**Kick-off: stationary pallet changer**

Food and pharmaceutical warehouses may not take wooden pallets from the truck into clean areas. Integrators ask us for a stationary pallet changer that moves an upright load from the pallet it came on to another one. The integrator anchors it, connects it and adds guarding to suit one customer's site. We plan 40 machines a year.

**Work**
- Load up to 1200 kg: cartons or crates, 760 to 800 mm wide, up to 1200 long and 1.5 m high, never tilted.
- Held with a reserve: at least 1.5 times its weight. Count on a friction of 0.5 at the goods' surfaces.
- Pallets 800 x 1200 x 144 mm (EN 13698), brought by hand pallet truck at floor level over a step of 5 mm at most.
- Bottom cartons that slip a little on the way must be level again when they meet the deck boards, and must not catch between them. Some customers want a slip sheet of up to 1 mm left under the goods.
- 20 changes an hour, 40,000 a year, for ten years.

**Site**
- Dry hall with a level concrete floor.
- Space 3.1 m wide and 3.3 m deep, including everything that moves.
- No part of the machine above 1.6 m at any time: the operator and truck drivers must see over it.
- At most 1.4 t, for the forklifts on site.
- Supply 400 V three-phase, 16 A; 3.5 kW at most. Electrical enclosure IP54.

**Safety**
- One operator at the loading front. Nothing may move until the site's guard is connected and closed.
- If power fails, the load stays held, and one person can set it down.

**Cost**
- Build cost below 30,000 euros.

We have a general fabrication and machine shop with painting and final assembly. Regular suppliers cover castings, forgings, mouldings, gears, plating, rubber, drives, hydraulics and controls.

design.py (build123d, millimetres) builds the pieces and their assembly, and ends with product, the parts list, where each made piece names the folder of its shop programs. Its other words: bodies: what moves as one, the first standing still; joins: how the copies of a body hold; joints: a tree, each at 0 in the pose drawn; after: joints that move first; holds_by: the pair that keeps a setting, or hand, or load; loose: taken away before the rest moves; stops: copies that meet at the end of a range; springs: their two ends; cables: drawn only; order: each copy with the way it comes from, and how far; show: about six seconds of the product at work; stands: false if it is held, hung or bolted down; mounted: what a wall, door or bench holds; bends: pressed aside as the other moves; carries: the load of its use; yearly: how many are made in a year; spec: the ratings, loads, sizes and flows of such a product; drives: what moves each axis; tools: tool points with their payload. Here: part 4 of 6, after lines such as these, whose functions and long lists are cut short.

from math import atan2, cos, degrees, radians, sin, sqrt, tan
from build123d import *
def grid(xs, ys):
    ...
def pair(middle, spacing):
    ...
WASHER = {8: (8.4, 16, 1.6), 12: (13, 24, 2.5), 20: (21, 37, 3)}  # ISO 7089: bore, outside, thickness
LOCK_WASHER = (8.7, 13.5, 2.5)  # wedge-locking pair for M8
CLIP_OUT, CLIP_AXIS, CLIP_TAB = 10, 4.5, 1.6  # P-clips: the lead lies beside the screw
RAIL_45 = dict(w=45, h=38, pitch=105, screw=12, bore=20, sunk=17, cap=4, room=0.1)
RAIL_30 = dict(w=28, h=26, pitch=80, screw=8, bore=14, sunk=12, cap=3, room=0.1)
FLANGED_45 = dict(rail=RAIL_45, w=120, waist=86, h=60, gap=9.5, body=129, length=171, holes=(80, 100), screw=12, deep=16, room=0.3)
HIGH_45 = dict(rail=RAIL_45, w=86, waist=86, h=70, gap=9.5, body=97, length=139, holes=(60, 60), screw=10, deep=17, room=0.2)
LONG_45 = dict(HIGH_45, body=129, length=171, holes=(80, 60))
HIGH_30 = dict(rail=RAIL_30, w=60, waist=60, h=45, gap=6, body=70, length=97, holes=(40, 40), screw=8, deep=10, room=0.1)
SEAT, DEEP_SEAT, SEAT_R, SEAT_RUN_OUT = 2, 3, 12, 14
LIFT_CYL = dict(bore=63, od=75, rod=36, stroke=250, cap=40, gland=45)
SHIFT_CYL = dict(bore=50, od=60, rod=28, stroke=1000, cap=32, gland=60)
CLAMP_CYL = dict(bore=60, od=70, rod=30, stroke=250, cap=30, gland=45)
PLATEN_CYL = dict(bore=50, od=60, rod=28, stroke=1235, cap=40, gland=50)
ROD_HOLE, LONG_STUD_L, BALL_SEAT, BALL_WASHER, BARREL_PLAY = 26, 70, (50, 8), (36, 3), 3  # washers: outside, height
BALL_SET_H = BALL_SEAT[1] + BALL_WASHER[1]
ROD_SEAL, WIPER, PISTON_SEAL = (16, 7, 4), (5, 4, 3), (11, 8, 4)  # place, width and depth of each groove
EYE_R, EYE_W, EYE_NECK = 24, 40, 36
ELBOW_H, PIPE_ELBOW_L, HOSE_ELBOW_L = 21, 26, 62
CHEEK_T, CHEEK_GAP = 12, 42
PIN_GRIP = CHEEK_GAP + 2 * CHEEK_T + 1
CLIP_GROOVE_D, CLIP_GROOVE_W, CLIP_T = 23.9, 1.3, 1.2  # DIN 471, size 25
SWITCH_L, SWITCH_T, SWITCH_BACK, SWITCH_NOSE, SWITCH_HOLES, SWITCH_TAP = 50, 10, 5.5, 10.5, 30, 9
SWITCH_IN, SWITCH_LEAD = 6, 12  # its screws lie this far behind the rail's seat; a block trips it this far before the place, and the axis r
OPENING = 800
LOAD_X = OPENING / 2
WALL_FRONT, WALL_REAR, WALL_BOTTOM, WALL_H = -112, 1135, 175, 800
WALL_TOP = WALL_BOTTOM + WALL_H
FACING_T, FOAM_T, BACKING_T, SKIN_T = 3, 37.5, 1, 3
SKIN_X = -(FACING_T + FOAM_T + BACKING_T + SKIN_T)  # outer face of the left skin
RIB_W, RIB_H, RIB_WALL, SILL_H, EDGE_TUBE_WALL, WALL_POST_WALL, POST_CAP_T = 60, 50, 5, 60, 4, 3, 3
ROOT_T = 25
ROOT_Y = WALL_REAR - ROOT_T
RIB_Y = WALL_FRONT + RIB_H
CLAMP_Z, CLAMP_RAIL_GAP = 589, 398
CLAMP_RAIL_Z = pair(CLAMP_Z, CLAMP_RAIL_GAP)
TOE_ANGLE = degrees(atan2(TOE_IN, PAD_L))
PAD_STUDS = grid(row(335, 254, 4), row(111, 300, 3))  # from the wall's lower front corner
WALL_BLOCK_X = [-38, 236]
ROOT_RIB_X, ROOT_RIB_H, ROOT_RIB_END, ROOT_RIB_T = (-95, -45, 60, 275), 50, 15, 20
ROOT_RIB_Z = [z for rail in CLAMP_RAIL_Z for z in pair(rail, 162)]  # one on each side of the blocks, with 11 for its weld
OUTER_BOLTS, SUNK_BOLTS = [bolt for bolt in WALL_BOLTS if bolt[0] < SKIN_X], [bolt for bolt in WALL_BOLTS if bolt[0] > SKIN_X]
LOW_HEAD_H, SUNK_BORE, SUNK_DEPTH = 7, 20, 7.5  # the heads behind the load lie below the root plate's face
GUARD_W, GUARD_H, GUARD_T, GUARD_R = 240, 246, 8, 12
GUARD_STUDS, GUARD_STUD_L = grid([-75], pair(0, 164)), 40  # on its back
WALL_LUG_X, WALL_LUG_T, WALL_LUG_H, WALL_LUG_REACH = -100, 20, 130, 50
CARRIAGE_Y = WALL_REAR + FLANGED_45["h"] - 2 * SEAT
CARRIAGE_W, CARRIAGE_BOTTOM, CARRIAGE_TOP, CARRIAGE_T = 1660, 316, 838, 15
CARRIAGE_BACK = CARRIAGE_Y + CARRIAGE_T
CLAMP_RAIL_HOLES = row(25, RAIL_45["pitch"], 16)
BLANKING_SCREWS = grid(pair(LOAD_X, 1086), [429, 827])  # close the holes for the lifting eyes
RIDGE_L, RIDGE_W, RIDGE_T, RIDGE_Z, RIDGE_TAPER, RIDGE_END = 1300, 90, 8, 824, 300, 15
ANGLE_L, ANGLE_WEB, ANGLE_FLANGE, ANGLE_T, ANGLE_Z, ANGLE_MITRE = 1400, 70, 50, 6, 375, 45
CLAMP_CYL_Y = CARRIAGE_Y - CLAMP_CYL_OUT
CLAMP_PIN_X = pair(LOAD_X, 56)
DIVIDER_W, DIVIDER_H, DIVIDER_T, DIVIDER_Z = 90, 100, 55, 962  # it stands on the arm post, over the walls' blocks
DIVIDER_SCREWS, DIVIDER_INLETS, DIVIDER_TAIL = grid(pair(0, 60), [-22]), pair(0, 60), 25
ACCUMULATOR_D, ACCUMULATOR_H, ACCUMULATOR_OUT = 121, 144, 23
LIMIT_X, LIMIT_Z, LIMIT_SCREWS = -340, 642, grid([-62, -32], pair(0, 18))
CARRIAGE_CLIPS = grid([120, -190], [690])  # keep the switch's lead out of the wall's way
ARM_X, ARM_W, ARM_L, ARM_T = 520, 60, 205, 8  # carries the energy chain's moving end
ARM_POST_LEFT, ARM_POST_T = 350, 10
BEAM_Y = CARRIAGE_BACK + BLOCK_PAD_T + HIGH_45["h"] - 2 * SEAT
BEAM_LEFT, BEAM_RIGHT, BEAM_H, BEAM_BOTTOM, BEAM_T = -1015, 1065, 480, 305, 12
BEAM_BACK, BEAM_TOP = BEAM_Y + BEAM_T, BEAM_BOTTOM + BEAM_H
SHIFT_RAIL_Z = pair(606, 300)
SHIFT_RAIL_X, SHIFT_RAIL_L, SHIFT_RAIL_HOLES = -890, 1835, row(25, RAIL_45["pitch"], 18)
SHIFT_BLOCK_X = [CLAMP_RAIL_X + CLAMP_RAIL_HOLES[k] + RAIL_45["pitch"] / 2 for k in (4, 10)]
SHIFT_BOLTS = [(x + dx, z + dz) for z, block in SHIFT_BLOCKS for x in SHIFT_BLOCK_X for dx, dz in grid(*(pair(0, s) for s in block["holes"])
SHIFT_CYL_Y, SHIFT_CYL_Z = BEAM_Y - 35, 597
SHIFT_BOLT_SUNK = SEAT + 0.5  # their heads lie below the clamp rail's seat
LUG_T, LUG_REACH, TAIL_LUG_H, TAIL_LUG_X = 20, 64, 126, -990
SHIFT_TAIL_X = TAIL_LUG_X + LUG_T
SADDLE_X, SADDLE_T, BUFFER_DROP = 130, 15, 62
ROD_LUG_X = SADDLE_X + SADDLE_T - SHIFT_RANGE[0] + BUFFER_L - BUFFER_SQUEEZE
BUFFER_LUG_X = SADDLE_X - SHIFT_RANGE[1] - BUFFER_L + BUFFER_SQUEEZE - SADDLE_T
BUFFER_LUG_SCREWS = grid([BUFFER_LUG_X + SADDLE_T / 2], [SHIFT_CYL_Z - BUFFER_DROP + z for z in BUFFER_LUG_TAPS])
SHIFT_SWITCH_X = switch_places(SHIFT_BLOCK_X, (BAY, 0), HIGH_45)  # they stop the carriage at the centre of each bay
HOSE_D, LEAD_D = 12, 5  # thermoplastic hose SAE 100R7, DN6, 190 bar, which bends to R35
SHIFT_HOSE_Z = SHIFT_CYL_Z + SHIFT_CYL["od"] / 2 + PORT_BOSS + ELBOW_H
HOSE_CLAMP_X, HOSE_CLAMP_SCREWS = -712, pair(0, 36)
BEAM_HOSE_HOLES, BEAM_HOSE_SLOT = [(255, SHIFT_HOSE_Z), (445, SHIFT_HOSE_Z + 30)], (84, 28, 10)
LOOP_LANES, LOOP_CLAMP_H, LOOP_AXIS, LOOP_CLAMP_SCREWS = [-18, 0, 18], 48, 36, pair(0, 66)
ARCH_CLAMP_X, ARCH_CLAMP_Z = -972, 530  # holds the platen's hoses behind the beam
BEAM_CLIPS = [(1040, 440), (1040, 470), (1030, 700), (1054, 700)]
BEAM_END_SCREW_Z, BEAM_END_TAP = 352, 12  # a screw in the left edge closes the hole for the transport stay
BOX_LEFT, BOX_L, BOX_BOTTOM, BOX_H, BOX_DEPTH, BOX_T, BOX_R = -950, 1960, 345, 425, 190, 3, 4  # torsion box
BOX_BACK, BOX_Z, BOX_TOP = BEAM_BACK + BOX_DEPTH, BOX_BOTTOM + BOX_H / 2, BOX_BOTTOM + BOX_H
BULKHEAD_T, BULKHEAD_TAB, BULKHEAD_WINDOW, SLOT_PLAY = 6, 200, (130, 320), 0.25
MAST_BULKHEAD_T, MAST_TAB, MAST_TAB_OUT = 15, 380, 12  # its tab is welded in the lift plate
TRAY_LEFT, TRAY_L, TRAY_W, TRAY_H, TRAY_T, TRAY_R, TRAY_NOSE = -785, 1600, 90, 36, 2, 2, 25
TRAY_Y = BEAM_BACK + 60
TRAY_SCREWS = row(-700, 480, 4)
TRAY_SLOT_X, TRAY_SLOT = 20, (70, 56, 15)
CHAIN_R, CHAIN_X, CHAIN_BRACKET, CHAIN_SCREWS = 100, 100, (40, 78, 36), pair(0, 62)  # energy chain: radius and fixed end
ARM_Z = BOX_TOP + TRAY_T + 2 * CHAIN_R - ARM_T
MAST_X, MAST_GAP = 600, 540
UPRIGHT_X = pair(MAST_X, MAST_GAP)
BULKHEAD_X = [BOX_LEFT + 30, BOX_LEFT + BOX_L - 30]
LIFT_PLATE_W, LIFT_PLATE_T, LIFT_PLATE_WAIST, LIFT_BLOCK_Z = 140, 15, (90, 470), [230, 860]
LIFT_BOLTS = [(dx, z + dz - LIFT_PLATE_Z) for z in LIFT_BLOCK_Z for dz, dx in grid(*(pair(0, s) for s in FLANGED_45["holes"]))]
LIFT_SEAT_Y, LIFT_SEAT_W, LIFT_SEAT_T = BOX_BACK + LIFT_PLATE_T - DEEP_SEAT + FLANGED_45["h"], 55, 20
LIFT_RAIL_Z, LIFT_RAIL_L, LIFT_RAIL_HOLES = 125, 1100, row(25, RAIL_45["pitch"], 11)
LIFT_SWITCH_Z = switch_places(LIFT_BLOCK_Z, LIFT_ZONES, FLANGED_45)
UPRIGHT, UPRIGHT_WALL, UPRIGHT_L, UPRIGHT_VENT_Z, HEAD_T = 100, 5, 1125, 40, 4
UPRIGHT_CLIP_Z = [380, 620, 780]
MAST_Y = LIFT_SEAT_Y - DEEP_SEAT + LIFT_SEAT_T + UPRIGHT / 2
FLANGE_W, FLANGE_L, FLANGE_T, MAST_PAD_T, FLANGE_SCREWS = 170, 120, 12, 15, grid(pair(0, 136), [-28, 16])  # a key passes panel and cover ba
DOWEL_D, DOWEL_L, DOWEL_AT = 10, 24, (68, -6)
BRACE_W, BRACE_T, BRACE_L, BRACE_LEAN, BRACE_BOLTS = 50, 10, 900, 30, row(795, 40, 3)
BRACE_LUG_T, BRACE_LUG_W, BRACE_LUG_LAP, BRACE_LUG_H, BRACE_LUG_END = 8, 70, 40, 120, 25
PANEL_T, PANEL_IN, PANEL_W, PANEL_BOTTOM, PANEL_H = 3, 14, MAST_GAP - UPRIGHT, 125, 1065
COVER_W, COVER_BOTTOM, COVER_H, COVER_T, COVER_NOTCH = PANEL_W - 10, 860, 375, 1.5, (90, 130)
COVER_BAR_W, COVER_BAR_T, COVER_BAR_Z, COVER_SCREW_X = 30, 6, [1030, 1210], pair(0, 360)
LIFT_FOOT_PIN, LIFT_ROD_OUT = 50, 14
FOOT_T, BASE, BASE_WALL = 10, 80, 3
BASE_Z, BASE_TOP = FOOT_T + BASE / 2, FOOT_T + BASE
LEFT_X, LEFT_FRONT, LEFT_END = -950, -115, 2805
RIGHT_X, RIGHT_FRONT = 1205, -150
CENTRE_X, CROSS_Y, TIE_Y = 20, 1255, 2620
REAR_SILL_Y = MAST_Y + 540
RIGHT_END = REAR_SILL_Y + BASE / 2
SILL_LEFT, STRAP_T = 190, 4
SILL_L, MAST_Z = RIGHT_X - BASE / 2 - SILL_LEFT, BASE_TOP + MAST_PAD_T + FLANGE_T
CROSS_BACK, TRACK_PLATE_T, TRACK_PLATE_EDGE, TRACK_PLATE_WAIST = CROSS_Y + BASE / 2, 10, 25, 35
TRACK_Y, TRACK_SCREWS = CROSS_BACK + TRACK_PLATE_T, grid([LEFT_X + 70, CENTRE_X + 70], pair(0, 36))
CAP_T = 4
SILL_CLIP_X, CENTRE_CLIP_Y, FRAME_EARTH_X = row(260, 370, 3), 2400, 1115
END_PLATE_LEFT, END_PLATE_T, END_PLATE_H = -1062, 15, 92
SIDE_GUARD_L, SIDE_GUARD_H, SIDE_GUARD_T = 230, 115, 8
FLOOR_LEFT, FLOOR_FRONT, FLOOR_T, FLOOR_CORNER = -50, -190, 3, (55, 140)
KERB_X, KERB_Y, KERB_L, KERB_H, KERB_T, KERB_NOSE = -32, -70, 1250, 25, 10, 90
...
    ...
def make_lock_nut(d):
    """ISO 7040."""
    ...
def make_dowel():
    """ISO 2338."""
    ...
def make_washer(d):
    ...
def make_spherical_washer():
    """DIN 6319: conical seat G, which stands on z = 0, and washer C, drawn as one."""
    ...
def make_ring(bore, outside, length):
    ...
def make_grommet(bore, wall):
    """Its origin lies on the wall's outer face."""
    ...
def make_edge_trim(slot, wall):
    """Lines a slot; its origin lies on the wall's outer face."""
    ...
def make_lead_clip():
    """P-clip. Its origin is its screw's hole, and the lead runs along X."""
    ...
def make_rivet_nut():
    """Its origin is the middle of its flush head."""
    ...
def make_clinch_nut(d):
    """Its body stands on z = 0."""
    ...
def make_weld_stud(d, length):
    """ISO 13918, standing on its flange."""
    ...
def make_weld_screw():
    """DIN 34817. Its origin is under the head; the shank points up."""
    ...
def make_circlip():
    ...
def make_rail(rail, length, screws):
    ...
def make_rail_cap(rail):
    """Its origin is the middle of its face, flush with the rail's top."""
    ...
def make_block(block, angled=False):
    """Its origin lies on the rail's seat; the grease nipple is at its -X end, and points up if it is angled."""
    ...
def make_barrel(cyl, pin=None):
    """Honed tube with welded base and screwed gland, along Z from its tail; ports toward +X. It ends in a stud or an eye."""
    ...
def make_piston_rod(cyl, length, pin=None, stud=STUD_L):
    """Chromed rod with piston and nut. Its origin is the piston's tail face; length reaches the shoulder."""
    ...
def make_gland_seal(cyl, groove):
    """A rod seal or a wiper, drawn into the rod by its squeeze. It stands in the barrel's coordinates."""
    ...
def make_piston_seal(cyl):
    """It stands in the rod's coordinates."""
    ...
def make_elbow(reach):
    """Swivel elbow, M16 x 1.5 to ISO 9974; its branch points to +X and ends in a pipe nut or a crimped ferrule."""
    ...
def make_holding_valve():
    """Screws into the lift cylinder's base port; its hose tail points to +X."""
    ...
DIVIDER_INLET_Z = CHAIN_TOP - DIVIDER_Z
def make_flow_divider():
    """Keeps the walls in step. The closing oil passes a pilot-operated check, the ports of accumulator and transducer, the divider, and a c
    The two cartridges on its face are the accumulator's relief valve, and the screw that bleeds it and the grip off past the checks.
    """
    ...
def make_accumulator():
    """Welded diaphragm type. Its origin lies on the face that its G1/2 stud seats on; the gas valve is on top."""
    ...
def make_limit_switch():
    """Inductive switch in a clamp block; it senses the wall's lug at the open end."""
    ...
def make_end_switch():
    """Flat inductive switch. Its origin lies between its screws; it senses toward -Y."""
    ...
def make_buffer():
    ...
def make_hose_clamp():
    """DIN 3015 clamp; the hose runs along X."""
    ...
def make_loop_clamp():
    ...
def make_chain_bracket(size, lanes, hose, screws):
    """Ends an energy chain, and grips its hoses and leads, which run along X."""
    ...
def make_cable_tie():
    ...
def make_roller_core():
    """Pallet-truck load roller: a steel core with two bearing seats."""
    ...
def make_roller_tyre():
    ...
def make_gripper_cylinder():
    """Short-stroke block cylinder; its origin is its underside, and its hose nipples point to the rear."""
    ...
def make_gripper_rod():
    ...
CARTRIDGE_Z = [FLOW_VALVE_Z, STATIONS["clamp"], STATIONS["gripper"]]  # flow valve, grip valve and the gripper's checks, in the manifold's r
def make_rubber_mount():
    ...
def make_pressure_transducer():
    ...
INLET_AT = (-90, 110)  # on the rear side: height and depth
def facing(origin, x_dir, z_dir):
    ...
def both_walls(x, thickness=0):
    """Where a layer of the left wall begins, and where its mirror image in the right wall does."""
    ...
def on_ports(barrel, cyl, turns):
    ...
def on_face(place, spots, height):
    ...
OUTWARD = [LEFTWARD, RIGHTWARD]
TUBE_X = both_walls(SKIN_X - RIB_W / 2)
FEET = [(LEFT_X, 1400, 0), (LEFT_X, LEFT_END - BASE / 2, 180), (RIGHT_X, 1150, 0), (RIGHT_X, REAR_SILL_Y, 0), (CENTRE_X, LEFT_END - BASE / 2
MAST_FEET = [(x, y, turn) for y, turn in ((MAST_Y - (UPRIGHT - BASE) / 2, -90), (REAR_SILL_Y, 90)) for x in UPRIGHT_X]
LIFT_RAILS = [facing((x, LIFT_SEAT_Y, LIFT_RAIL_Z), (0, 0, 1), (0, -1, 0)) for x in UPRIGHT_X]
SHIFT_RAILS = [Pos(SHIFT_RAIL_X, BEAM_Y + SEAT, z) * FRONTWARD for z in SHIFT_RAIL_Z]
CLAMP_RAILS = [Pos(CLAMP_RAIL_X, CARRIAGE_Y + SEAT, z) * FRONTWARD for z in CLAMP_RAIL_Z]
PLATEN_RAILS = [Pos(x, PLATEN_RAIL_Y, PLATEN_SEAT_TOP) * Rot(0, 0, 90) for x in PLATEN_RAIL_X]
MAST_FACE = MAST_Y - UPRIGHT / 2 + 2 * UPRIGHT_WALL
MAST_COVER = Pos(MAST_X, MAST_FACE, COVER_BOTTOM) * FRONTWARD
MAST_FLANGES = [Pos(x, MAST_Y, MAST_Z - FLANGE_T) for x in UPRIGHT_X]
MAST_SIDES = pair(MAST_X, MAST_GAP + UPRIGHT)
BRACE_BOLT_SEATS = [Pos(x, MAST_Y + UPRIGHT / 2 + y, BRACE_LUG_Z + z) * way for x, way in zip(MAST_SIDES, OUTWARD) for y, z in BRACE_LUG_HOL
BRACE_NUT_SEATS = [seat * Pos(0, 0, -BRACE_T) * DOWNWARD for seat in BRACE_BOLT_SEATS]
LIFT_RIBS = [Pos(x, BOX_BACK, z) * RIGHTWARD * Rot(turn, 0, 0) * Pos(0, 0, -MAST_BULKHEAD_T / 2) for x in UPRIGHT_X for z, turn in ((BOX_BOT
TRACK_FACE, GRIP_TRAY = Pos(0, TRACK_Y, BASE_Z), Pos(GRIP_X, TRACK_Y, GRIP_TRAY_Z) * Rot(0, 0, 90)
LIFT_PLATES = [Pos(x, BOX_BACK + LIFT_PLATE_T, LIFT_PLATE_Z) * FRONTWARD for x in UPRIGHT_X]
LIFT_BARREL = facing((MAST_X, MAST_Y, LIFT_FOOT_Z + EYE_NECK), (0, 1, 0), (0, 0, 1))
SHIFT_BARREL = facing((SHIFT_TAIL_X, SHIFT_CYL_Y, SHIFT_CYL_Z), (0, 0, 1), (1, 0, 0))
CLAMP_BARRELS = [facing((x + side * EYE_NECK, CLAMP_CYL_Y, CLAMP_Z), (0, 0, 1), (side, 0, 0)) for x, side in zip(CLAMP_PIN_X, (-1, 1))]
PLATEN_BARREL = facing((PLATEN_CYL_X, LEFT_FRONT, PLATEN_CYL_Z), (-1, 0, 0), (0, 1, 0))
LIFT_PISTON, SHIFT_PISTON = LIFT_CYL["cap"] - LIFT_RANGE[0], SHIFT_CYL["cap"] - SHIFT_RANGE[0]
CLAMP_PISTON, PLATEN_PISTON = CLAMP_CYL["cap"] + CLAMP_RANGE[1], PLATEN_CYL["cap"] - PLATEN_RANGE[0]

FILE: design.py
SHIFT_ROD_L, PLATEN_ROD_L = ROD_LUG_X - BALL_SET_H - SHIFT_TAIL_X - SHIFT_PISTON, DROP_Y - BALL_SET_H - LEFT_FRONT - PLATEN_PISTON
SHIFT_ELBOWS, PLATEN_ELBOWS = on_ports(SHIFT_BARREL, SHIFT_CYL, (180, 180)), on_ports(PLATEN_BARREL, PLATEN_CYL, (180, 90))
CLAMP_ELBOWS = [place for barrel in CLAMP_BARRELS for place in on_ports(barrel, CLAMP_CYL, (0, 0))]
LIFT_PORT_TURN = 45
HOLDING_VALVE, LIFT_ELBOW = on_ports(LIFT_BARREL, LIFT_CYL, (LIFT_PORT_TURN + 90, LIFT_PORT_TURN))
PINS = [*[Pos(LIFT_CHEEK_X[1] + CHEEK_T, MAST_Y, z) * RIGHTWARD for z in (LIFT_FOOT_Z, LIFT_ROD_Z)], *[Pos(x, CLAMP_CYL_Y, CLAMP_Z + CHEEK_GAP / 2 + CHEEK_T) for x in CLAMP_PIN_X]]
STUD_SEATS = [  # platen tail, shift tail, left and right clamp rod
    Pos(PLATEN_CYL_X, LEFT_FRONT - END_PLATE_T, PLATEN_CYL_Z) * FRONTWARD, Pos(TAIL_LUG_X, SHIFT_CYL_Y, SHIFT_CYL_Z) * LEFTWARD,
    *[Pos(x, CLAMP_CYL_Y, CLAMP_Z) * way for x, way in zip(both_walls(WALL_LUG_X), OUTWARD)]]
BALL_SEATS = [  # before and behind the drop lug, left and right of the rod lug
    Pos(PLATEN_CYL_X, DROP_Y, PLATEN_CYL_Z) * FRONTWARD, Pos(PLATEN_CYL_X, DROP_Y + DROP_T, PLATEN_CYL_Z) * REARWARD,
    *[Pos(x, SHIFT_CYL_Y, SHIFT_CYL_Z) * way for x, way in zip((ROD_LUG_X, ROD_LUG_X + LUG_T), OUTWARD)]]
ROD_NUTS = [seat * Pos(0, 0, WASHER[20][2]) for seat in STUD_SEATS] + [seat * Pos(0, 0, BALL_SET_H) for seat in BALL_SEATS[1::2]]

SWITCHES = [  # lift, platen, shift
    *[facing((UPRIGHT_X[1] + LIFT_SEAT_W / 2, LIFT_SEAT_Y + SWITCH_IN, z), (0, 0, -1), (1, 0, 0)) for z in LIFT_SWITCH_Z],
    *[facing((CENTRE_X + PLATEN_SEAT_W / 2, y, PLATEN_SEAT_TOP - SWITCH_IN), (0, -1, 0), (1, 0, 0)) for y in PLATEN_SWITCH_Y],
    *[Pos(x, BEAM_Y + SEAT + SWITCH_IN, BEAM_TOP) for x in SHIFT_SWITCH_X]]
CLIPS = [  # mast sill, rear sill, centre beam, right upright, the lift beam's level and upright ones, carriage
    *[Pos(x, MAST_Y - UPRIGHT / 2, BASE_Z) * FRONTWARD for x in SILL_CLIP_X], *[Pos(x, REAR_SILL_Y + BASE / 2, BASE_Z) * REARWARD for x in SILL_CLIP_X],
    Pos(CENTRE_X + BASE / 2, CENTRE_CLIP_Y, BASE_Z) * RIGHTWARD, *[facing((UPRIGHT_X[1] + UPRIGHT / 2, MAST_Y, z), (0, 0, -1), (1, 0, 0)) for z in UPRIGHT_CLIP_Z],
    *[facing((x, BEAM_BACK, z), way, (0, 1, 0)) for (x, z), way in zip(BEAM_CLIPS, [(-1, 0, 0)] * 2 + [(0, 0, 1)] * 2)], *[Pos(x, CARRIAGE_Y, z) * FRONTWARD for x, z in CARRIAGE_CLIPS]]
SHIFT_BLOCK_PLACES = [Pos(x - SHIFT_RAIL_X, 0, 0) * Rot(0, 0, turn) for x, turn in zip(SHIFT_BLOCK_X, (180, 0))]  # on their rail, with the nipples inward
CARRIAGE_FACE = Pos(0, CARRIAGE_Y, 0) * FRONTWARD
DIVIDER, LIMIT_SWITCH = CARRIAGE_FACE * Pos(LOAD_X, DIVIDER_Z, 0), CARRIAGE_FACE * Pos(LIMIT_X, LIMIT_Z, 0)
TRANSDUCER, ACCUMULATOR = DIVIDER * Pos(0, DIVIDER_INLET_Z, 0) * DOWNWARD, DIVIDER * Pos(0, DIVIDER_H / 2, ACCUMULATOR_OUT) * Rot(-90, 0, 0)
HOSE_CLAMP = Pos(HOSE_CLAMP_X, BEAM_Y, SHIFT_HOSE_Z) * FRONTWARD
LOOP_CLAMP = Pos(ARCH_CLAMP_X, BEAM_BACK, ARCH_CLAMP_Z) * REARWARD
CHAIN_BRACKETS = [Pos(CHAIN_X, TRAY_Y, BOX_TOP + TRAY_T), Pos(ARM_X, TRAY_Y, ARM_Z + ARM_T)]
GRIP_BRACKETS = [Pos(GRIP_X, GRIP_CHAIN_FIXED_Y, GRIP_TRAY_Z + TRAY_T) * Rot(0, 0, 90), Pos(GRIP_X, GRIP_CHAIN_Y, SLED_Z) * Rot(0, 0, 90) * DOWNWARD]
GUARD_STUD_SEATS = [Pos(both_walls(x)[side], ROOT_Y, CLAMP_Z + z) * REARWARD for side in (0, 1) for x, z in GUARD_STUDS]
OUTER_BOLT_SEATS, SUNK_BOLT_SEATS = ([Pos(both_walls(x)[side], ROOT_Y, CLAMP_Z + z) * FRONTWARD for side in (0, 1) for x, z in bolts] for bolts in (OUTER_BOLTS, SUNK_BOLTS))
FOAM_BACKS = [Pos(x, WALL_FRONT, z) * RIGHTWARD * Rot(turn, 0, 0) for x, z, turn in zip(both_walls(-FACING_T - FOAM_T), (WALL_BOTTOM, WALL_TOP), (0, 180))]
DOG_PIVOTS = [Pos(x - side * (DOG_T / 2 + DOG_PLAY), DOG_Y, BASE_Z) * way for x, side, way in zip(DOG_X, (-1, 1), OUTWARD[::-1])]
PAD_STUD_SEATS = [Pos(x, WALL_FRONT + y, WALL_BOTTOM + z) * way for x, way in zip(both_walls(SKIN_X + SKIN_T + BACKING_T), OUTWARD) for y, z in PAD_STUDS]
SPACERS = [(x + dx, CROSS_Y) for x in PAD_X for dx in SLIDE_PAD_SCREWS]
ROLLERS = [Pos(x, AXLE_Y, AXLE_Z) * RIGHTWARD for x in ROLLER_X]
BEARINGS = [roller * Pos(0, 0, z) for roller in ROLLERS for z in (-ROLLER_W / 2, ROLLER_W / 2 - BEARING_W)]
COLLARS = [roller * Pos(0, 0, z) * Rot(0, 0, 90) for roller in ROLLERS for z in (-COLLAR_L - ROLLER_W / 2, ROLLER_W / 2)]
AXLE_CAPS = [Pos(x, AXLE_Y, AXLE_Z) * way for x, way in zip((STAND_CHEEK_X[0], AXLE_POST_X + STAND_T), OUTWARD)]
GRIPPER = Pos(GRIP_X, GRIP_Y, BRIDGE_Z - GRIP_CYL[2])
LID = Pos(PACK_X, PACK_Y, LID_TOP)
MANIFOLD_FOOT, MOTOR, FILTER, JUNCTION_BOX = (LID * Pos(*at, 0) for at in (MANIFOLD_AT, MOTOR_AT, FILTER_AT, JUNCTION_AT))
VALVES = [MANIFOLD_FOOT * Pos(0, MANIFOLD[1] / 2, z) * REARWARD for z in STATIONS.values()]
CABINET_BACK = Pos(POST_X + POST / 2, sum(POST_Y) / 2, CABINET_Z) * RIGHTWARD
RAIL_FACE = GEAR_PLATE_Z + GEAR_PLATE_T + DIN_H
DOOR_BACK = CABINET[2] + DOOR_GAP
DOOR_FACE = DOOR_BACK + DOOR_T
DEVICE_SEATS = {x: CABINET_BACK * Pos(x, CABINET[1] / 2, DEVICE_Z) * REARWARD for x in DEVICES}
PENDANT_BACK = Pos(*PENDANT_AT, CABINET_Z + CABINET[1] / 2) * Rot(0, 0, 90)
PENDANT_SEATS = on_face(PENDANT_BACK, grid(PENDANT_DEVICES, [0]), PENDANT[2] + PENDANT_LID_T)
PENDANT_GLAND = PENDANT_BACK * Pos(PENDANT[0] / 2, 0, PENDANT_GLAND_Z) * RIGHTWARD
FLOW_VALVE, GRIP_VALVE, GRIPPER_CHECKS = (MANIFOLD_FOOT * Pos(MANIFOLD[0] / 2, 0, z) * RIGHTWARD for z in CARTRIDGE_Z)
LIFT_TRANSDUCER = MANIFOLD_FOOT * Pos(-MANIFOLD[0] / 2, 0, STATIONS["lift"]) * LEFTWARD
INLET = CABINET_BACK * Pos(CABINET[0] / 2, *INLET_AT) * RIGHTWARD
GLAND_SEATS = [CABINET_BACK * Pos(x, -CABINET[1] / 2, GLAND_Z) * FRONTWARD for x in GLANDS]

EARTHS = [  # on the gear plate, the enclosure's back and the door: the face that the lug lies on, and the sheet's thickness
    (CABINET_BACK * Pos(*PLATE_EARTH, GEAR_PLATE_Z + GEAR_PLATE_T) * Rot(0, 0, 180), GEAR_PLATE_T), (CABINET_BACK * Pos(*WALL_EARTH, CABINET_T) * Rot(0, 0, 90), CABINET_T),
    (CABINET_BACK * Pos(*DOOR_EARTH, DOOR_BACK) * Rot(0, 180, 0), DOOR_T)]
FRAME_EARTH = Pos(FRAME_EARTH_X, REAR_SILL_Y, BASE_TOP) * Rot(0, 0, -90)
EARTH_FACES = [*[face for face, _ in EARTHS], FRAME_EARTH * Pos(0, 0, 0.6)]
EARTH_LUGS = [face * Pos(0, 0, EARTH_WASHER_T) for face in EARTH_FACES]


def on_din(x, rail=0):
    return CABINET_BACK * Pos(x, DIN_Y[rail], RAIL_FACE)


def on_rails(rails, screws, height):
    return [rail * Pos(x, 0, height) for rail in rails for x in screws]


def copies(places, piece):
    return [place * piece for place in places]


if __name__ == "__main__":
    rail_screw, rail_cap, flanged_block = make_cap_screw(12, 35), make_rail_cap(RAIL_45), make_block(FLANGED_45)
    assembly = Compound(children=[
        Pos(LEFT_X, LEFT_FRONT, BASE_Z) * make_left_beam(),  # Left beam-1
        Pos(RIGHT_X, RIGHT_FRONT, BASE_Z) * make_right_beam(),  # Right beam-1
        Pos(CROSS_LEFT, CROSS_Y, BASE_Z) * make_cross_beam(),  # Cross beam-1
        *copies([Pos(x, CROSS_FACE, BASE_Z + z) * REARWARD for x, z in TRACK_SCREWS], make_track_bush()),  # Track bush
        TRACK_FACE * FRONTWARD * make_track_plate(),  # Track plate-1
        *copies([TRACK_FACE * Pos(x, 0, z) * REARWARD for x, z in TRACK_SCREWS], rail_screw),  # Track screw
        Pos(LEFT_X, TRACK_Y, BASE_Z) * Rot(0, 0, 90) * make_track_beam(),  # Track beam-1
        Pos(CENTRE_X, TRACK_Y, BASE_Z) * make_centre_beam(),  # Centre beam-1
        GRIP_TRAY * make_chain_tray(),  # Chain tray-1
        *copies([place * DOWNWARD for place in on_face(GRIP_TRAY, GRIP_TRAY_NUTS, 0)], make_clinch_nut(6)),  # Chain tray nut
        Pos(CROSS_LEFT, TIE_Y, BASE_Z) * make_rear_tie(),  # Rear tie-1
        Pos(SILL_LEFT, MAST_Y, BASE_Z) * make_mast_sill(),  # Mast sill-1
        Pos(SILL_LEFT, REAR_SILL_Y, BASE_Z) * make_rear_sill(),  # Rear sill-1
        Pos(SILL_LEFT - STRAP_T / 2, CROSS_BACK, BASE_Z) * make_sill_strap(),  # Sill strap-1
        *copies([Pos(x, y, 0) * Rot(0, 0, turn) for x, y, turn in FEET], make_foot()),  # Foot
        *copies([Pos(x, y, 0) * Rot(0, 0, turn) for x, y, turn in MAST_FEET], make_mast_foot()),  # Mast foot
        Pos(END_PLATE_LEFT, LEFT_FRONT - 45, 0) * make_left_toe(),  # Left toe-1
        Pos(RIGHT_X - BASE / 2, RIGHT_FRONT - 28, 0) * make_right_toe(),  # Right toe-1
        Pos(END_PLATE_LEFT, LEFT_FRONT, FOOT_T) * FRONTWARD * make_end_plate(),  # End plate-1
        *copies([Pos(RIGHT_X, RIGHT_FRONT, BASE_Z) * FRONTWARD, *[Pos(x, y, BASE_Z) * REARWARD for x, y in ((RIGHT_X, RIGHT_END), (LEFT_X, LEFT_END), (CENTRE_X, LEFT_END))],
                 *[Pos(x, STOP_Y, BASE_Z) * REARWARD for x in STUB_X]], make_beam_cap()),  # Beam cap
        *copies([Pos(x, STOP_Y + CAP_T, BASE_Z) * Rot(0, 0, 90) for x in STUB_X], make_pallet_stop()),  # Pallet stop
        *copies([Pos(x + side * (DOG_T + DOG_PLAY) - DOG_T / 2, DOG_Y, BASE_Z) * RIGHTWARD for x, side in zip(DOG_X, (-1, 1))], make_stop_lug()),  # Stop lug
        *copies([Pos(x - DOG_T / 2, DOG_Y, BASE_Z) * RIGHTWARD for x in DOG_X], make_stop_dog()),  # Stop dog
        Pos(LOAD_X - STOP_BAR_L / 2, CROSS_FACE + STOP_BAR / 2, BASE_Z + DOG_L - STOP_BAR / 2) * make_stop_bar(),  # Stop bar-1
        *copies(DOG_PIVOTS, make_shoulder_screw()),  # Stop screw, thread lock
        Pos(PLATEN_CYL_X, CRADLE_Y, PLATEN_CYL_Z) * FRONTWARD * make_cradle(),  # Cradle-1
        Pos(LEFT_X - BASE / 2 - SIDE_GUARD_T, LEFT_END - SIDE_GUARD_L, FOOT_T) * RIGHTWARD * make_side_guard(),  # Side guard-1
        Pos(FLOOR_LEFT, FLOOR_FRONT, 0) * make_floor_plate(),  # Floor plate-1
        Pos(KERB_X, KERB_Y, FLOOR_T) * RIGHTWARD * make_kerb(),  # Kerb-1
        *copies([Pos(x, PLATEN_RAIL_Y + PLATEN_RAIL_L, BASE_TOP) * Rot(0, 0, -90) for x in PLATEN_RAIL_X], make_platen_seat()),  # Platen seat
        Pos(AXLE_POST_X, AXLE_Y, AXLE_Z) * RIGHTWARD * make_axle_post(),  # Axle post-1
        *copies([Pos(x, MAST_Y, BASE_TOP) for x in UPRIGHT_X], make_mast_pad()),  # Mast pad
        *copies(MAST_FLANGES, make_mast_flange()),  # Mast flange
        *copies([place for flange in MAST_FLANGES for place in on_face(flange, FLANGE_SCREWS, FLANGE_T)], make_cap_screw(12, 25)),  # Mast screw
        *copies([flange * Pos(*DOWEL_AT, FLANGE_T - DOWEL_L) for flange in MAST_FLANGES], make_dowel()),  # Mast dowel
        *copies([Pos(x, MAST_Y, MAST_Z) for x in UPRIGHT_X], make_upright()),  # Upright
        *copies([facing((x, MAST_Y - UPRIGHT / 2, LIFT_RAIL_Z + LIFT_RAIL_L), (0, 0, -1), (0, -1, 0)) for x in UPRIGHT_X], make_lift_seat()),  # Lift seat
        *copies([Pos(x, REAR_SILL_Y, BASE_TOP) * RIGHTWARD * Rot(0, 0, 90 + BRACE_LEAN) for x in (MAST_SIDES[0], MAST_SIDES[1] - BRACE_T)], make_brace()),  # Brace
        *copies([Pos(x, MAST_Y + UPRIGHT / 2, BRACE_LUG_Z) * RIGHTWARD for x in (MAST_SIDES[0] - BRACE_LUG_T, MAST_SIDES[1])], make_brace_lug()),  # Brace lug
        *copies([seat * Pos(0, 0, BRACE_LUG_T) for seat in BRACE_BOLT_SEATS], make_cap_screw(12, 40)),  # Brace screw
        *copies(BRACE_NUT_SEATS, make_washer(12)),  # Brace washer
        *copies([seat * Pos(0, 0, WASHER[12][2]) for seat in BRACE_NUT_SEATS], make_lock_nut(12)),  # Brace nut
        Pos(MAST_X, MAST_Y, MAST_Z + UPRIGHT_L) * make_mast_head(),  # Mast head-1
        Pos(MAST_X, MAST_Y + UPRIGHT / 2 - PANEL_IN, PANEL_BOTTOM) * FRONTWARD * make_mast_panel(),  # Mast panel-1
        *copies([Pos(MAST_X - PANEL_W / 2, MAST_FACE + COVER_BAR_T, z) * FRONTWARD for z in COVER_BAR_Z], make_cover_bar()),  # Cover bar
        MAST_COVER * make_mast_cover(),  # Mast cover-1
        *copies(on_face(MAST_COVER, COVER_SCREWS, COVER_T), make_button_screw(6, 12)),  # Cover screw, thread lock
        *copies([Pos(CENTRE_X + side * BASE / 2, y, BASE_Z) * way for side, way in zip((-1, 1), OUTWARD) for y in GRIP_HOSE_Y], make_grommet(GRIP_HOSE_D + 2, BASE_WALL)),  # Grommet
        *copies([Pos(x, MAST_Y, LIFT_FOOT_Z) * RIGHTWARD for x in LIFT_CHEEK_X], make_lift_foot_lug()),  # Lift foot lug
        *copies([Pos(PACK_X + x, BEARER_FRONT, BEARER_TOP - BEARER_T / 2) for x, _ in MOUNTS[:2]], make_pack_bearer()),  # Pack bearer
        *copies([Pos(POST_X, y, BASE_TOP) for y in POST_Y], make_cabinet_post()),  # Cabinet post
        Pos(POST_X - POST / 2, POST_Y[1] - HOOK_T / 2, HOOK_Z) * REARWARD * make_lead_hook(),  # Lead hook-1
        Pos(GUIDE_LEFT, GUIDE_FRONT, BASE_TOP) * make_pallet_guide(),  # Pallet guide-1
        Pos(GUIDE_BAR_X, GUIDE_BAR_Y, BASE_TOP + GUIDE_T + GUIDE_BAR_H / 2) * make_guide_bar(),  # Guide bar-1
        *copies(on_face(Pos(GUIDE_LEFT, GUIDE_FRONT, BASE_TOP), GUIDE_SCREWS, GUIDE_T) + on_face(Pos(), STAND_SCREWS, BASE_TOP + STAND_BASE_T), make_button_screw(8, 25)),  # Base screw
        *copies(on_face(Pos(), BASE_SCREWS + SPACERS, BASE_TOP), make_rivet_nut()),  # Rivet nut
        *copies(CLIPS, make_lead_clip()),  # Lead clip
        *copies([clip * Pos(0, 0, CLIP_TAB) for clip in CLIPS], make_button_screw(4, 6)),  # Clip screw, thread lock
        FRAME_EARTH * make_weld_stud(EARTH_STUD_D, EARTH_STUD_L),  # Frame earth stud-1

        *copies(LIFT_RAILS, make_rail(RAIL_45, LIFT_RAIL_L, LIFT_RAIL_HOLES)),  # Lift rail
        *copies(on_rails(LIFT_RAILS, LIFT_RAIL_HOLES, RAIL_45["h"] - RAIL_45["sunk"]), rail_screw),  # Lift rail screw
        *copies(on_rails(LIFT_RAILS, LIFT_RAIL_HOLES, RAIL_45["h"]), rail_cap),  # Lift rail cap
        *copies([rail * Pos(z - LIFT_RAIL_Z, 0, 0) for rail in LIFT_RAILS for z in LIFT_BLOCK_Z], flanged_block),  # Lift block
        *copies([place for plate in LIFT_PLATES for place in on_face(plate, LIFT_BOLTS, LIFT_PLATE_T)], make_cap_screw(12, 25)),  # Lift block screw
        LIFT_BARREL * make_barrel(LIFT_CYL, Plane.XZ),  # Lift cylinder barrel-1
        LIFT_BARREL * Pos(0, 0, LIFT_PISTON) * make_piston_rod(LIFT_CYL, barrel_length(LIFT_CYL) - LIFT_CYL["cap"] + LIFT_ROD_OUT, Plane.XZ),  # Lift cylinder rod-1
        LIFT_BARREL * make_gland_seal(LIFT_CYL, ROD_SEAL),  # Lift rod seal-1
        LIFT_BARREL * make_gland_seal(LIFT_CYL, WIPER),  # Lift wiper-1
        LIFT_BARREL * Pos(0, 0, LIFT_PISTON) * make_piston_seal(LIFT_CYL),  # Lift piston seal-1
        HOLDING_VALVE * make_holding_valve(),  # Holding valve-1
        *copies(PINS, make_cylinder_pin()),  # Cylinder pin
        *copies([pin * Pos(0, 0, -PIN_GRIP - (CLIP_GROOVE_W + CLIP_T) / 2) for pin in PINS], make_circlip()),  # Circlip
        *copies([LIFT_ELBOW, *PLATEN_ELBOWS, *SHIFT_ELBOWS], make_elbow(HOSE_ELBOW_L)),  # Hose elbow
        *copies(CLAMP_ELBOWS, make_elbow(PIPE_ELBOW_L)),  # Pipe elbow
        *copies(STUD_SEATS, make_washer(20)),  # Cylinder washer
        *copies(BALL_SEATS, make_spherical_washer()),  # Spherical washer
        *copies(ROD_NUTS, make_lock_nut(20)),  # Cylinder nut
        *copies(SWITCHES, make_end_switch()),  # End switch
        *copies([place for switch in SWITCHES for place in on_face(switch, grid(pair(0, SWITCH_HOLES), [0]), SWITCH_T)], make_button_screw(4, 16)),  # Switch screw

        Pos(0, BEAM_BACK, BEAM_BOTTOM) * FRONTWARD * make_beam_plate(),  # Beam plate-1
        Pos(BEAM_LEFT, BEAM_Y + BEAM_T / 2, BEAM_END_SCREW_Z) * LEFTWARD * make_button_screw(6, 10),  # Beam end screw-1

        Pos(0, BOX_BACK, BOX_Z) * FRONTWARD * make_beam_box(),  # Beam box-1
        *copies([Pos(x - BULKHEAD_T / 2, BEAM_BACK, BOX_Z) * RIGHTWARD for x in BULKHEAD_X], make_bulkhead()),  # Bulkhead
        *copies([Pos(x - MAST_BULKHEAD_T / 2, BEAM_BACK, BOX_Z) * RIGHTWARD for x in UPRIGHT_X], make_mast_bulkhead()),  # Mast bulkhead
        *copies(LIFT_PLATES, make_lift_plate()),  # Lift plate
        *copies(LIFT_RIBS, make_lift_rib()),  # Lift rib
        *copies([Pos(x, MAST_Y, LIFT_ROD_Z) * RIGHTWARD for x in LIFT_CHEEK_X], make_lift_cheek()),  # Lift cheek
        Pos(TAIL_LUG_X, SHIFT_CYL_Y, SHIFT_CYL_Z) * RIGHTWARD * make_tail_lug(),  # Tail lug-1
        Pos(SADDLE_X, SHIFT_CYL_Y, SHIFT_CYL_Z) * RIGHTWARD * make_saddle(),  # Saddle-1
        Pos(TRAY_LEFT, TRAY_Y, BOX_TOP) * make_hose_tray(),  # Hose tray-1
        *copies([Pos(x, TRAY_Y, BOX_TOP + TRAY_T) for x in TRAY_SCREWS], make_button_screw(6, 12)),  # Tray screw, thread lock
        *copies([Pos(x, TRAY_Y + y, BOX_TOP - BOX_T) * DOWNWARD for x, y in TRAY_NUTS], make_clinch_nut(6)),  # Tray nut
        Pos(TRAY_SLOT_X, TRAY_Y, BOX_TOP + TRAY_T) * make_edge_trim(TRAY_SLOT, TRAY_T + BOX_T),  # Tray edge trim-1
        *copies([Pos(x, BEAM_Y, z) * FRONTWARD for x, z in BEAM_HOSE_HOLES], make_edge_trim(BEAM_HOSE_SLOT, BEAM_T)),  # Beam edge trim
        *copies([Pos(x, BOX_BACK, BOX_Z + z) * REARWARD for x, z in ENTRY_HOLES], make_grommet(HOSE_D, BOX_T)),  # Hose grommet
        *copies(SHIFT_RAILS, make_rail(RAIL_45, SHIFT_RAIL_L, SHIFT_RAIL_HOLES)),  # Shift rail
        *copies(on_rails(SHIFT_RAILS, SHIFT_RAIL_HOLES, RAIL_45["h"] - RAIL_45["sunk"]), rail_screw),  # Shift rail screw
        *copies(on_rails(SHIFT_RAILS, SHIFT_RAIL_HOLES, RAIL_45["h"]), rail_cap),  # Shift rail cap
        SHIFT_BARREL * make_barrel(SHIFT_CYL),  # Shift cylinder barrel-1
        SHIFT_BARREL * Pos(0, 0, SHIFT_PISTON) * make_piston_rod(SHIFT_CYL, SHIFT_ROD_L, stud=LONG_STUD_L),  # Shift cylinder rod-1
        SHIFT_BARREL * make_gland_seal(SHIFT_CYL, ROD_SEAL),  # Shift rod seal-1
        SHIFT_BARREL * make_gland_seal(SHIFT_CYL, WIPER),  # Shift wiper-1
        SHIFT_BARREL * Pos(0, 0, SHIFT_PISTON) * make_piston_seal(SHIFT_CYL),  # Shift piston seal-1
        HOSE_CLAMP * make_hose_clamp(),  # Hose clamp-1
        *copies(on_face(HOSE_CLAMP, grid([0], HOSE_CLAMP_SCREWS), 45), make_cap_screw(6, 55)),  # Hose clamp screw
        LOOP_CLAMP * make_loop_clamp(),  # Loop clamp-1
        *copies(on_face(LOOP_CLAMP, grid([0], LOOP_CLAMP_SCREWS), LOOP_CLAMP_H), make_cap_screw(6, 55)),  # Loop clamp screw
        *copies(CHAIN_BRACKETS, make_chain_bracket(CHAIN_BRACKET, LOOP_LANES, HOSE_D, CHAIN_SCREWS)),  # Chain bracket
        *copies([place for bracket in CHAIN_BRACKETS for place in on_face(bracket, grid([0], CHAIN_SCREWS), CHAIN_BRACKET[2])], make_cap_screw(6, 50)),  # Chain bracket screw, thread lock

        Pos(LOAD_X, CARRIAGE_BACK, CLAMP_Z) * FRONTWARD * make_carriage_plate(),  # Carriage plate-1
        Pos(LOAD_X, CARRIAGE_BACK, RIDGE_Z - RIDGE_T / 2) * make_carriage_ridge(),  # Carriage ridge-1
        Pos(LOAD_X, CARRIAGE_BACK + ANGLE_WEB, ANGLE_Z) * DOWNWARD * make_carriage_angle(),  # Carriage angle-1
        Pos(ROD_LUG_X, SHIFT_CYL_Y, SHIFT_CYL_Z) * RIGHTWARD * make_rod_lug(),  # Rod lug-1
        Pos(BUFFER_LUG_X, SHIFT_CYL_Y, SHIFT_CYL_Z - BUFFER_DROP) * RIGHTWARD * make_buffer_lug(),  # Buffer lug-1
        *copies(on_face(CARRIAGE_FACE, BUFFER_LUG_SCREWS, 0), make_countersunk_screw(8, 30)),  # Buffer lug screw, thread lock
        *copies([Pos(x, SHIFT_CYL_Y, SHIFT_CYL_Z - BUFFER_DROP) * way for x, way in zip((ROD_LUG_X, BUFFER_LUG_X + SADDLE_T), OUTWARD)], make_buffer()),  # Buffer
        *copies([Pos(LOAD_X, CLAMP_CYL_Y, z - CHEEK_T / 2) for z in pair(CLAMP_Z, CHEEK_GAP + CHEEK_T)], make_clamp_anchor()),  # Clamp anchor
        Pos(ARM_POST_LEFT, CARRIAGE_Y + ARM_POST_T, CARRIAGE_TOP) * FRONTWARD * make_arm_post(),  # Arm post-1
        Pos(ARM_X, CARRIAGE_Y, ARM_Z) * make_hose_arm(),  # Hose arm-1
        *copies([Pos(x, CARRIAGE_BACK, SHIFT_RAIL_Z[0]) * REARWARD for x in SHIFT_BLOCK_X], make_long_block_pad()),  # Long block pad
        *copies([Pos(x, CARRIAGE_BACK, SHIFT_RAIL_Z[1]) * REARWARD for x in SHIFT_BLOCK_X], make_block_pad()),  # Block pad
        *copies([SHIFT_RAILS[0] * place for place in SHIFT_BLOCK_PLACES], make_block(LONG_45, angled=True)),  # Long shift block
        *copies([SHIFT_RAILS[1] * place for place in SHIFT_BLOCK_PLACES], make_block(HIGH_45, angled=True)),  # Shift block
        *copies(on_face(CARRIAGE_FACE, SHIFT_BOLTS, -SHIFT_BOLT_SUNK), make_countersunk_screw(10, 30)),  # Shift block screw
        *copies(on_face(CARRIAGE_FACE, BLANKING_SCREWS, 0), make_button_screw(10, 12)),  # Blanking screw
        *copies(CLAMP_RAILS, make_rail(RAIL_45, CARRIAGE_W, CLAMP_RAIL_HOLES)),  # Clamp rail
        *copies(on_rails(CLAMP_RAILS, CLAMP_RAIL_HOLES, RAIL_45["h"] - RAIL_45["sunk"]), rail_screw),  # Clamp rail screw
        *copies(on_rails(CLAMP_RAILS, CLAMP_RAIL_HOLES, RAIL_45["h"]), rail_cap),  # Clamp rail cap
        *copies(CLAMP_BARRELS, make_barrel(CLAMP_CYL, Plane.YZ)),  # Clamp cylinder barrel
        *copies([barrel * Pos(0, 0, CLAMP_PISTON) for barrel in CLAMP_BARRELS], make_piston_rod(CLAMP_CYL, CLAMP_PIN_X[0] - EYE_NECK - CLAMP_PISTON - WALL_LUG_X - WALL_LUG_T)),  # Clamp cylinder rod
        *copies(CLAMP_BARRELS, make_gland_seal(CLAMP_CYL, ROD_SEAL)),  # Clamp rod seal
        *copies(CLAMP_BARRELS, make_gland_seal(CLAMP_CYL, WIPER)),  # Clamp wiper
        *copies([barrel * Pos(0, 0, CLAMP_PISTON) for barrel in CLAMP_BARRELS], make_piston_seal(CLAMP_CYL)),  # Clamp piston seal
        DIVIDER * make_flow_divider(),  # Flow divider-1
        *copies(on_face(DIVIDER, DIVIDER_SCREWS, DIVIDER_T), make_cap_screw(6, 65)),  # Divider screw
        TRANSDUCER * make_pressure_transducer(),  # Grip transducer-1
        ACCUMULATOR * make_accumulator(),  # Grip accumulator-1
        LIMIT_SWITCH * make_limit_switch(),  # Open switch-1
        *copies(on_face(LIMIT_SWITCH, LIMIT_SCREWS, 3), make_cap_screw(5, 12)),  # Open switch screw, thread lock

        *copies([Pos(x, RIB_Y, WALL_BOTTOM + SILL_H / 2) * Rot(0, 0, 90) for x in TUBE_X], make_wall_bottom_tube()),  # Wall bottom tube
        *copies([Pos(x, RIB_Y, WALL_TOP - RIB_H / 2) * Rot(0, 0, 90) for x in TUBE_X], make_wall_top_tube()),  # Wall top tube
        *copies([Pos(x, RIB_Y, z) * Rot(0, 0, 90) for x in TUBE_X for z in CLAMP_RAIL_Z], make_wall_rib()),  # Wall rib
        *copies([facing((x, RIB_Y + RIB_L, z), (0, 1, 0), (side, 0, 0)) for x, side in zip(TUBE_X, (-1, 1)) for z in CLAMP_RAIL_Z], make_rib_stub()),  # Rib stub
        *copies([Pos(x, RIB_Y + RIB_L, z) * FRONTWARD for x in TUBE_X for z in CLAMP_RAIL_Z], make_rib_spigot()),  # Rib spigot
        *copies([facing((x, WALL_FRONT + RIB_H / 2, WALL_BOTTOM + POST_CAP_T), (0, 0, 1), (0, -1, 0)) for x in TUBE_X], make_wall_post()),  # Wall post
        *copies([Pos(x, WALL_FRONT + RIB_H / 2, z) for x in TUBE_X for z in (WALL_BOTTOM, WALL_TOP - POST_CAP_T)], make_post_cap()),  # Post cap
        *copies([Pos(x, WALL_FRONT, WALL_BOTTOM) * RIGHTWARD for x in both_walls(SKIN_X, SKIN_T)], make_wall_skin()),  # Wall skin
        Pos(0, WALL_REAR, CLAMP_Z) * FRONTWARD * make_root_plate(),  # Root plate-1
        Pos(OPENING, WALL_REAR, CLAMP_Z) * FRONTWARD * make_right_root_plate(),  # Right root plate-1
        *copies([Pos(x, WALL_REAR, z) * Rot(0, turn, 0) * Pos(0, 0, -ROOT_RIB_T / 2) for x, turn in ((0, 0), (OPENING, 180)) for z in ROOT_RIB_Z], make_root_rib()),  # Root rib
        *copies([Pos(x, CLAMP_CYL_Y, CLAMP_Z) * RIGHTWARD for x in both_walls(WALL_LUG_X, WALL_LUG_T)], make_wall_lug()),  # Wall lug
        *copies([Pos(0, ROOT_Y, CLAMP_Z) * FRONTWARD, Pos(OPENING, ROOT_Y - GUARD_T, CLAMP_Z) * REARWARD], make_root_guard()),  # Root guard
        *copies(GUARD_STUD_SEATS, make_weld_stud(8, GUARD_STUD_L)),  # Guard stud
        *copies([seat * Pos(0, 0, ROOT_T) for seat in GUARD_STUD_SEATS], make_washer(8)),  # Guard washer
        *copies([seat * Pos(0, 0, ROOT_T + WASHER[8][2]) for seat in GUARD_STUD_SEATS], make_lock_nut(8)),  # Guard nut
        *copies([CARRIAGE_FACE * Pos(both_walls(x)[side], z, -SEAT) * Rot(0, 0, 180 * side) for side in (0, 1) for x, z in grid(WALL_BLOCK_X, CLAMP_RAIL_Z)], flanged_block),  # Clamp block
        *copies(OUTER_BOLT_SEATS, make_washer(12)),  # Wall washer
        *copies([seat * Pos(0, 0, WASHER[12][2]) for seat in OUTER_BOLT_SEATS], make_cap_screw(12, 40)),  # Wall screw
        *copies([seat * Pos(0, 0, -SUNK_DEPTH) for seat in SUNK_BOLT_SEATS], make_low_head_screw(30)),  # Sunk wall screw
        *copies([Pos(x, WALL_FRONT, WALL_BOTTOM) * RIGHTWARD for x in both_walls(SKIN_X + SKIN_T, BACKING_T)], make_pad_backing()),  # Pad backing
        *copies(FOAM_BACKS, make_pad_foam()),  # Pad foam
        *copies([back * Pos(0, 0, FOAM_T) * Rot(0, TOE_ANGLE, 0) for back in FOAM_BACKS], make_pad_facing()),  # Pad facing
        *copies(PAD_STUD_SEATS, make_weld_screw()),  # Pad stud
        *copies([seat * Pos(0, 0, BACKING_T + SKIN_T) for seat in PAD_STUD_SEATS], make_washer(8)),  # Pad washer
        *copies([seat * Pos(0, 0, BACKING_T + SKIN_T + WASHER[8][2]) for seat in PAD_STUD_SEATS], make_lock_nut(8)),  # Pad nut

        *copies(PLATEN_RAILS, make_rail(RAIL_30, PLATEN_RAIL_L, PLATEN_RAIL_HOLES)),  # Platen rail
        *copies(on_rails(PLATEN_RAILS, PLATEN_RAIL_HOLES, RAIL_30["h"] - RAIL_30["sunk"]), make_cap_screw(8, 25)),  # Platen rail screw
        *copies(on_rails(PLATEN_RAILS, PLATEN_RAIL_HOLES, RAIL_30["h"]), make_rail_cap(RAIL_30)),  # Platen rail cap
        *copies([rail * Pos(y - PLATEN_RAIL_Y, 0, 0) for rail in PLATEN_RAILS for y in PLATEN_BLOCK_Y], make_block(HIGH_30)),  # Platen block
        *copies(on_face(Pos(), SLED_BOLTS, PLATEN_Z), make_ring(*LOCK_WASHER)),  # Platen block washer
        *copies(on_face(Pos(), SLED_BOLTS, PLATEN_Z + LOCK_WASHER[2]), make_cap_screw(8, 20)),  # Platen block screw
        Pos(SLED_X, SLED_FRONT, SLED_Z) * make_platen_sled(),  # Platen sled-1
        *copies(GRIP_BRACKETS, make_chain_bracket(GRIP_BRACKET, [x for x, _ in GRIP_PORTS], GRIP_HOSE_D, GRIP_CHAIN_SCREWS)),  # Gripper chain bracket
        *copies([place for bracket in GRIP_BRACKETS for place in on_face(bracket, grid([0], GRIP_CHAIN_SCREWS), GRIP_BRACKET[2])], make_cap_screw(6, 35)),  # Gripper chain screw, thread lock
        Pos(PLATEN_CYL_X, DROP_Y + DROP_T, PLATEN_CYL_Z) * FRONTWARD * make_drop_lug(),  # Drop lug-1
        Pos(PLATEN_CYL_X - GUSSET_T / 2, DROP_Y + DROP_T, PLATEN_CYL_Z) * RIGHTWARD * make_drop_gusset(),  # Drop gusset-1
        Pos(PLATEN_X, PLATEN_FRONT, PLATEN_Z) * make_platen(),  # Platen-1
        *copies(on_face(Pos(), PLATEN_SCREWS, PLATEN_TOP), make_button_screw(8, 12)),  # Platen screw, thread lock
        PLATEN_BARREL * make_barrel(PLATEN_CYL),  # Platen cylinder barrel-1
        PLATEN_BARREL * Pos(0, 0, PLATEN_PISTON) * make_piston_rod(PLATEN_CYL, PLATEN_ROD_L, stud=LONG_STUD_L),  # Platen cylinder rod-1
        PLATEN_BARREL * make_gland_seal(PLATEN_CYL, ROD_SEAL),  # Platen rod seal-1
        PLATEN_BARREL * make_gland_seal(PLATEN_CYL, WIPER),  # Platen wiper-1
        PLATEN_BARREL * Pos(0, 0, PLATEN_PISTON) * make_piston_seal(PLATEN_CYL),  # Platen piston seal-1
        *copies([Pos(PLATEN_CYL_X, y, PLATEN_CYL_Z) * FRONTWARD for y in TIE_Y_PLACES], make_cable_tie()),  # Cable tie
        *copies([Pos(x, CROSS_Y, BASE_TOP) for x in PAD_X], make_slide_pad()),  # Slide pad
        *copies(on_face(Pos(), SPACERS, BASE_TOP), make_ring(WASHER[8][0], SPACER_D, SLIDE_PAD_FLOOR)),  # Slide pad sleeve
        *copies(on_face(Pos(), SPACERS, BASE_TOP + SLIDE_PAD_FLOOR), make_washer(8)),  # Slide pad washer
        *copies(on_face(Pos(), SPACERS, BASE_TOP + SLIDE_PAD_FLOOR + WASHER[8][2]), make_cap_screw(8, 65)),  # Slide pad screw
        Pos(STAND_LEFT, STAND_FRONT, BASE_TOP) * make_stand_base(),  # Stand base-1
        *copies([Pos(x, AXLE_Y, AXLE_Z) * RIGHTWARD for x in STAND_CHEEK_X], make_stand_cheek()),  # Stand cheek
        Pos(STAND_BLOCK_X, AXLE_Y, AXLE_Z) * RIGHTWARD * make_stand_block(),  # Stand block-1
        Pos(STAND_CHEEK_X[0], AXLE_Y, AXLE_Z) * RIGHTWARD * make_roller_axle(),  # Roller axle-1
        *copies([Pos(x + 0.25, AXLE_Y, AXLE_Z) * RIGHTWARD for x in (STAND_CHEEK_X[0] + STAND_T, STAND_BLOCK_X + STAND_BLOCK_T)], make_axle_sleeve()),  # Axle sleeve
        *copies(COLLARS, make_axle_collar()),  # Axle collar
        *copies([collar * Pos(COLLAR_D / 2, 0, COLLAR_L / 2) * Rot(0, 90, 0) for collar in COLLARS], make_set_screw(COLLAR_SCREW, 4)),  # Collar screw
        *copies(AXLE_CAPS, make_axle_cap()),  # Axle cap
        *copies([cap * Pos(0, 0, AXLE_CAP_H) for cap in AXLE_CAPS], make_countersunk_screw(8, 30)),  # Axle screw
        *copies(ROLLERS, make_roller_core()),  # Roller core
        *copies(ROLLERS, make_roller_tyre()),  # Roller tyre
        *copies(BEARINGS, make_ring(AXLE_D, BEARING_RING_D, BEARING_W)),  # Roller bearing inner ring
        *copies(BEARINGS, make_ring(BEARING_RING_D + 0.1, BEARING_D, BEARING_W)),  # Roller bearing outer ring
        *copies(on_face(Pos(), GRIP_POST_PLACES, PLATEN_TOP), make_gripper_post()),  # Gripper post
        *copies(on_face(Pos(), GRIP_POST_PLACES, JAW_Z + JAW_T), make_gripper_spring()),  # Gripper spring
        Pos(GRIP_X, GRIP_Y, JAW_Z) * make_gripper_jaw(),  # Gripper jaw-1
        Pos(GRIP_X, GRIP_Y, BRIDGE_Z) * make_gripper_bridge(),  # Gripper bridge-1
        GRIPPER * make_gripper_cylinder(),  # Gripper cylinder body-1
        GRIPPER * make_gripper_rod(),  # Gripper cylinder rod-1
        *copies(on_face(Pos(), GRIP_POST_PLACES, BRIDGE_Z + BRIDGE_T), make_countersunk_screw(8, 80)),  # Gripper post screw
        *copies(on_face(GRIPPER, grid(GRIP_CYL_SCREWS, [0]), GRIP_CYL[2] + BRIDGE_T), make_countersunk_screw(6, 20)),  # Gripper cylinder screw

        *copies(on_face(Pos(PACK_X, PACK_Y, 0), MOUNTS, BEARER_TOP), make_rubber_mount()),  # Rubber mount
        *copies(on_face(Pos(PACK_X, PACK_Y, TANK_Z), MOUNTS, TANK_FOOT_T), make_lock_nut(8)),  # Pack nut
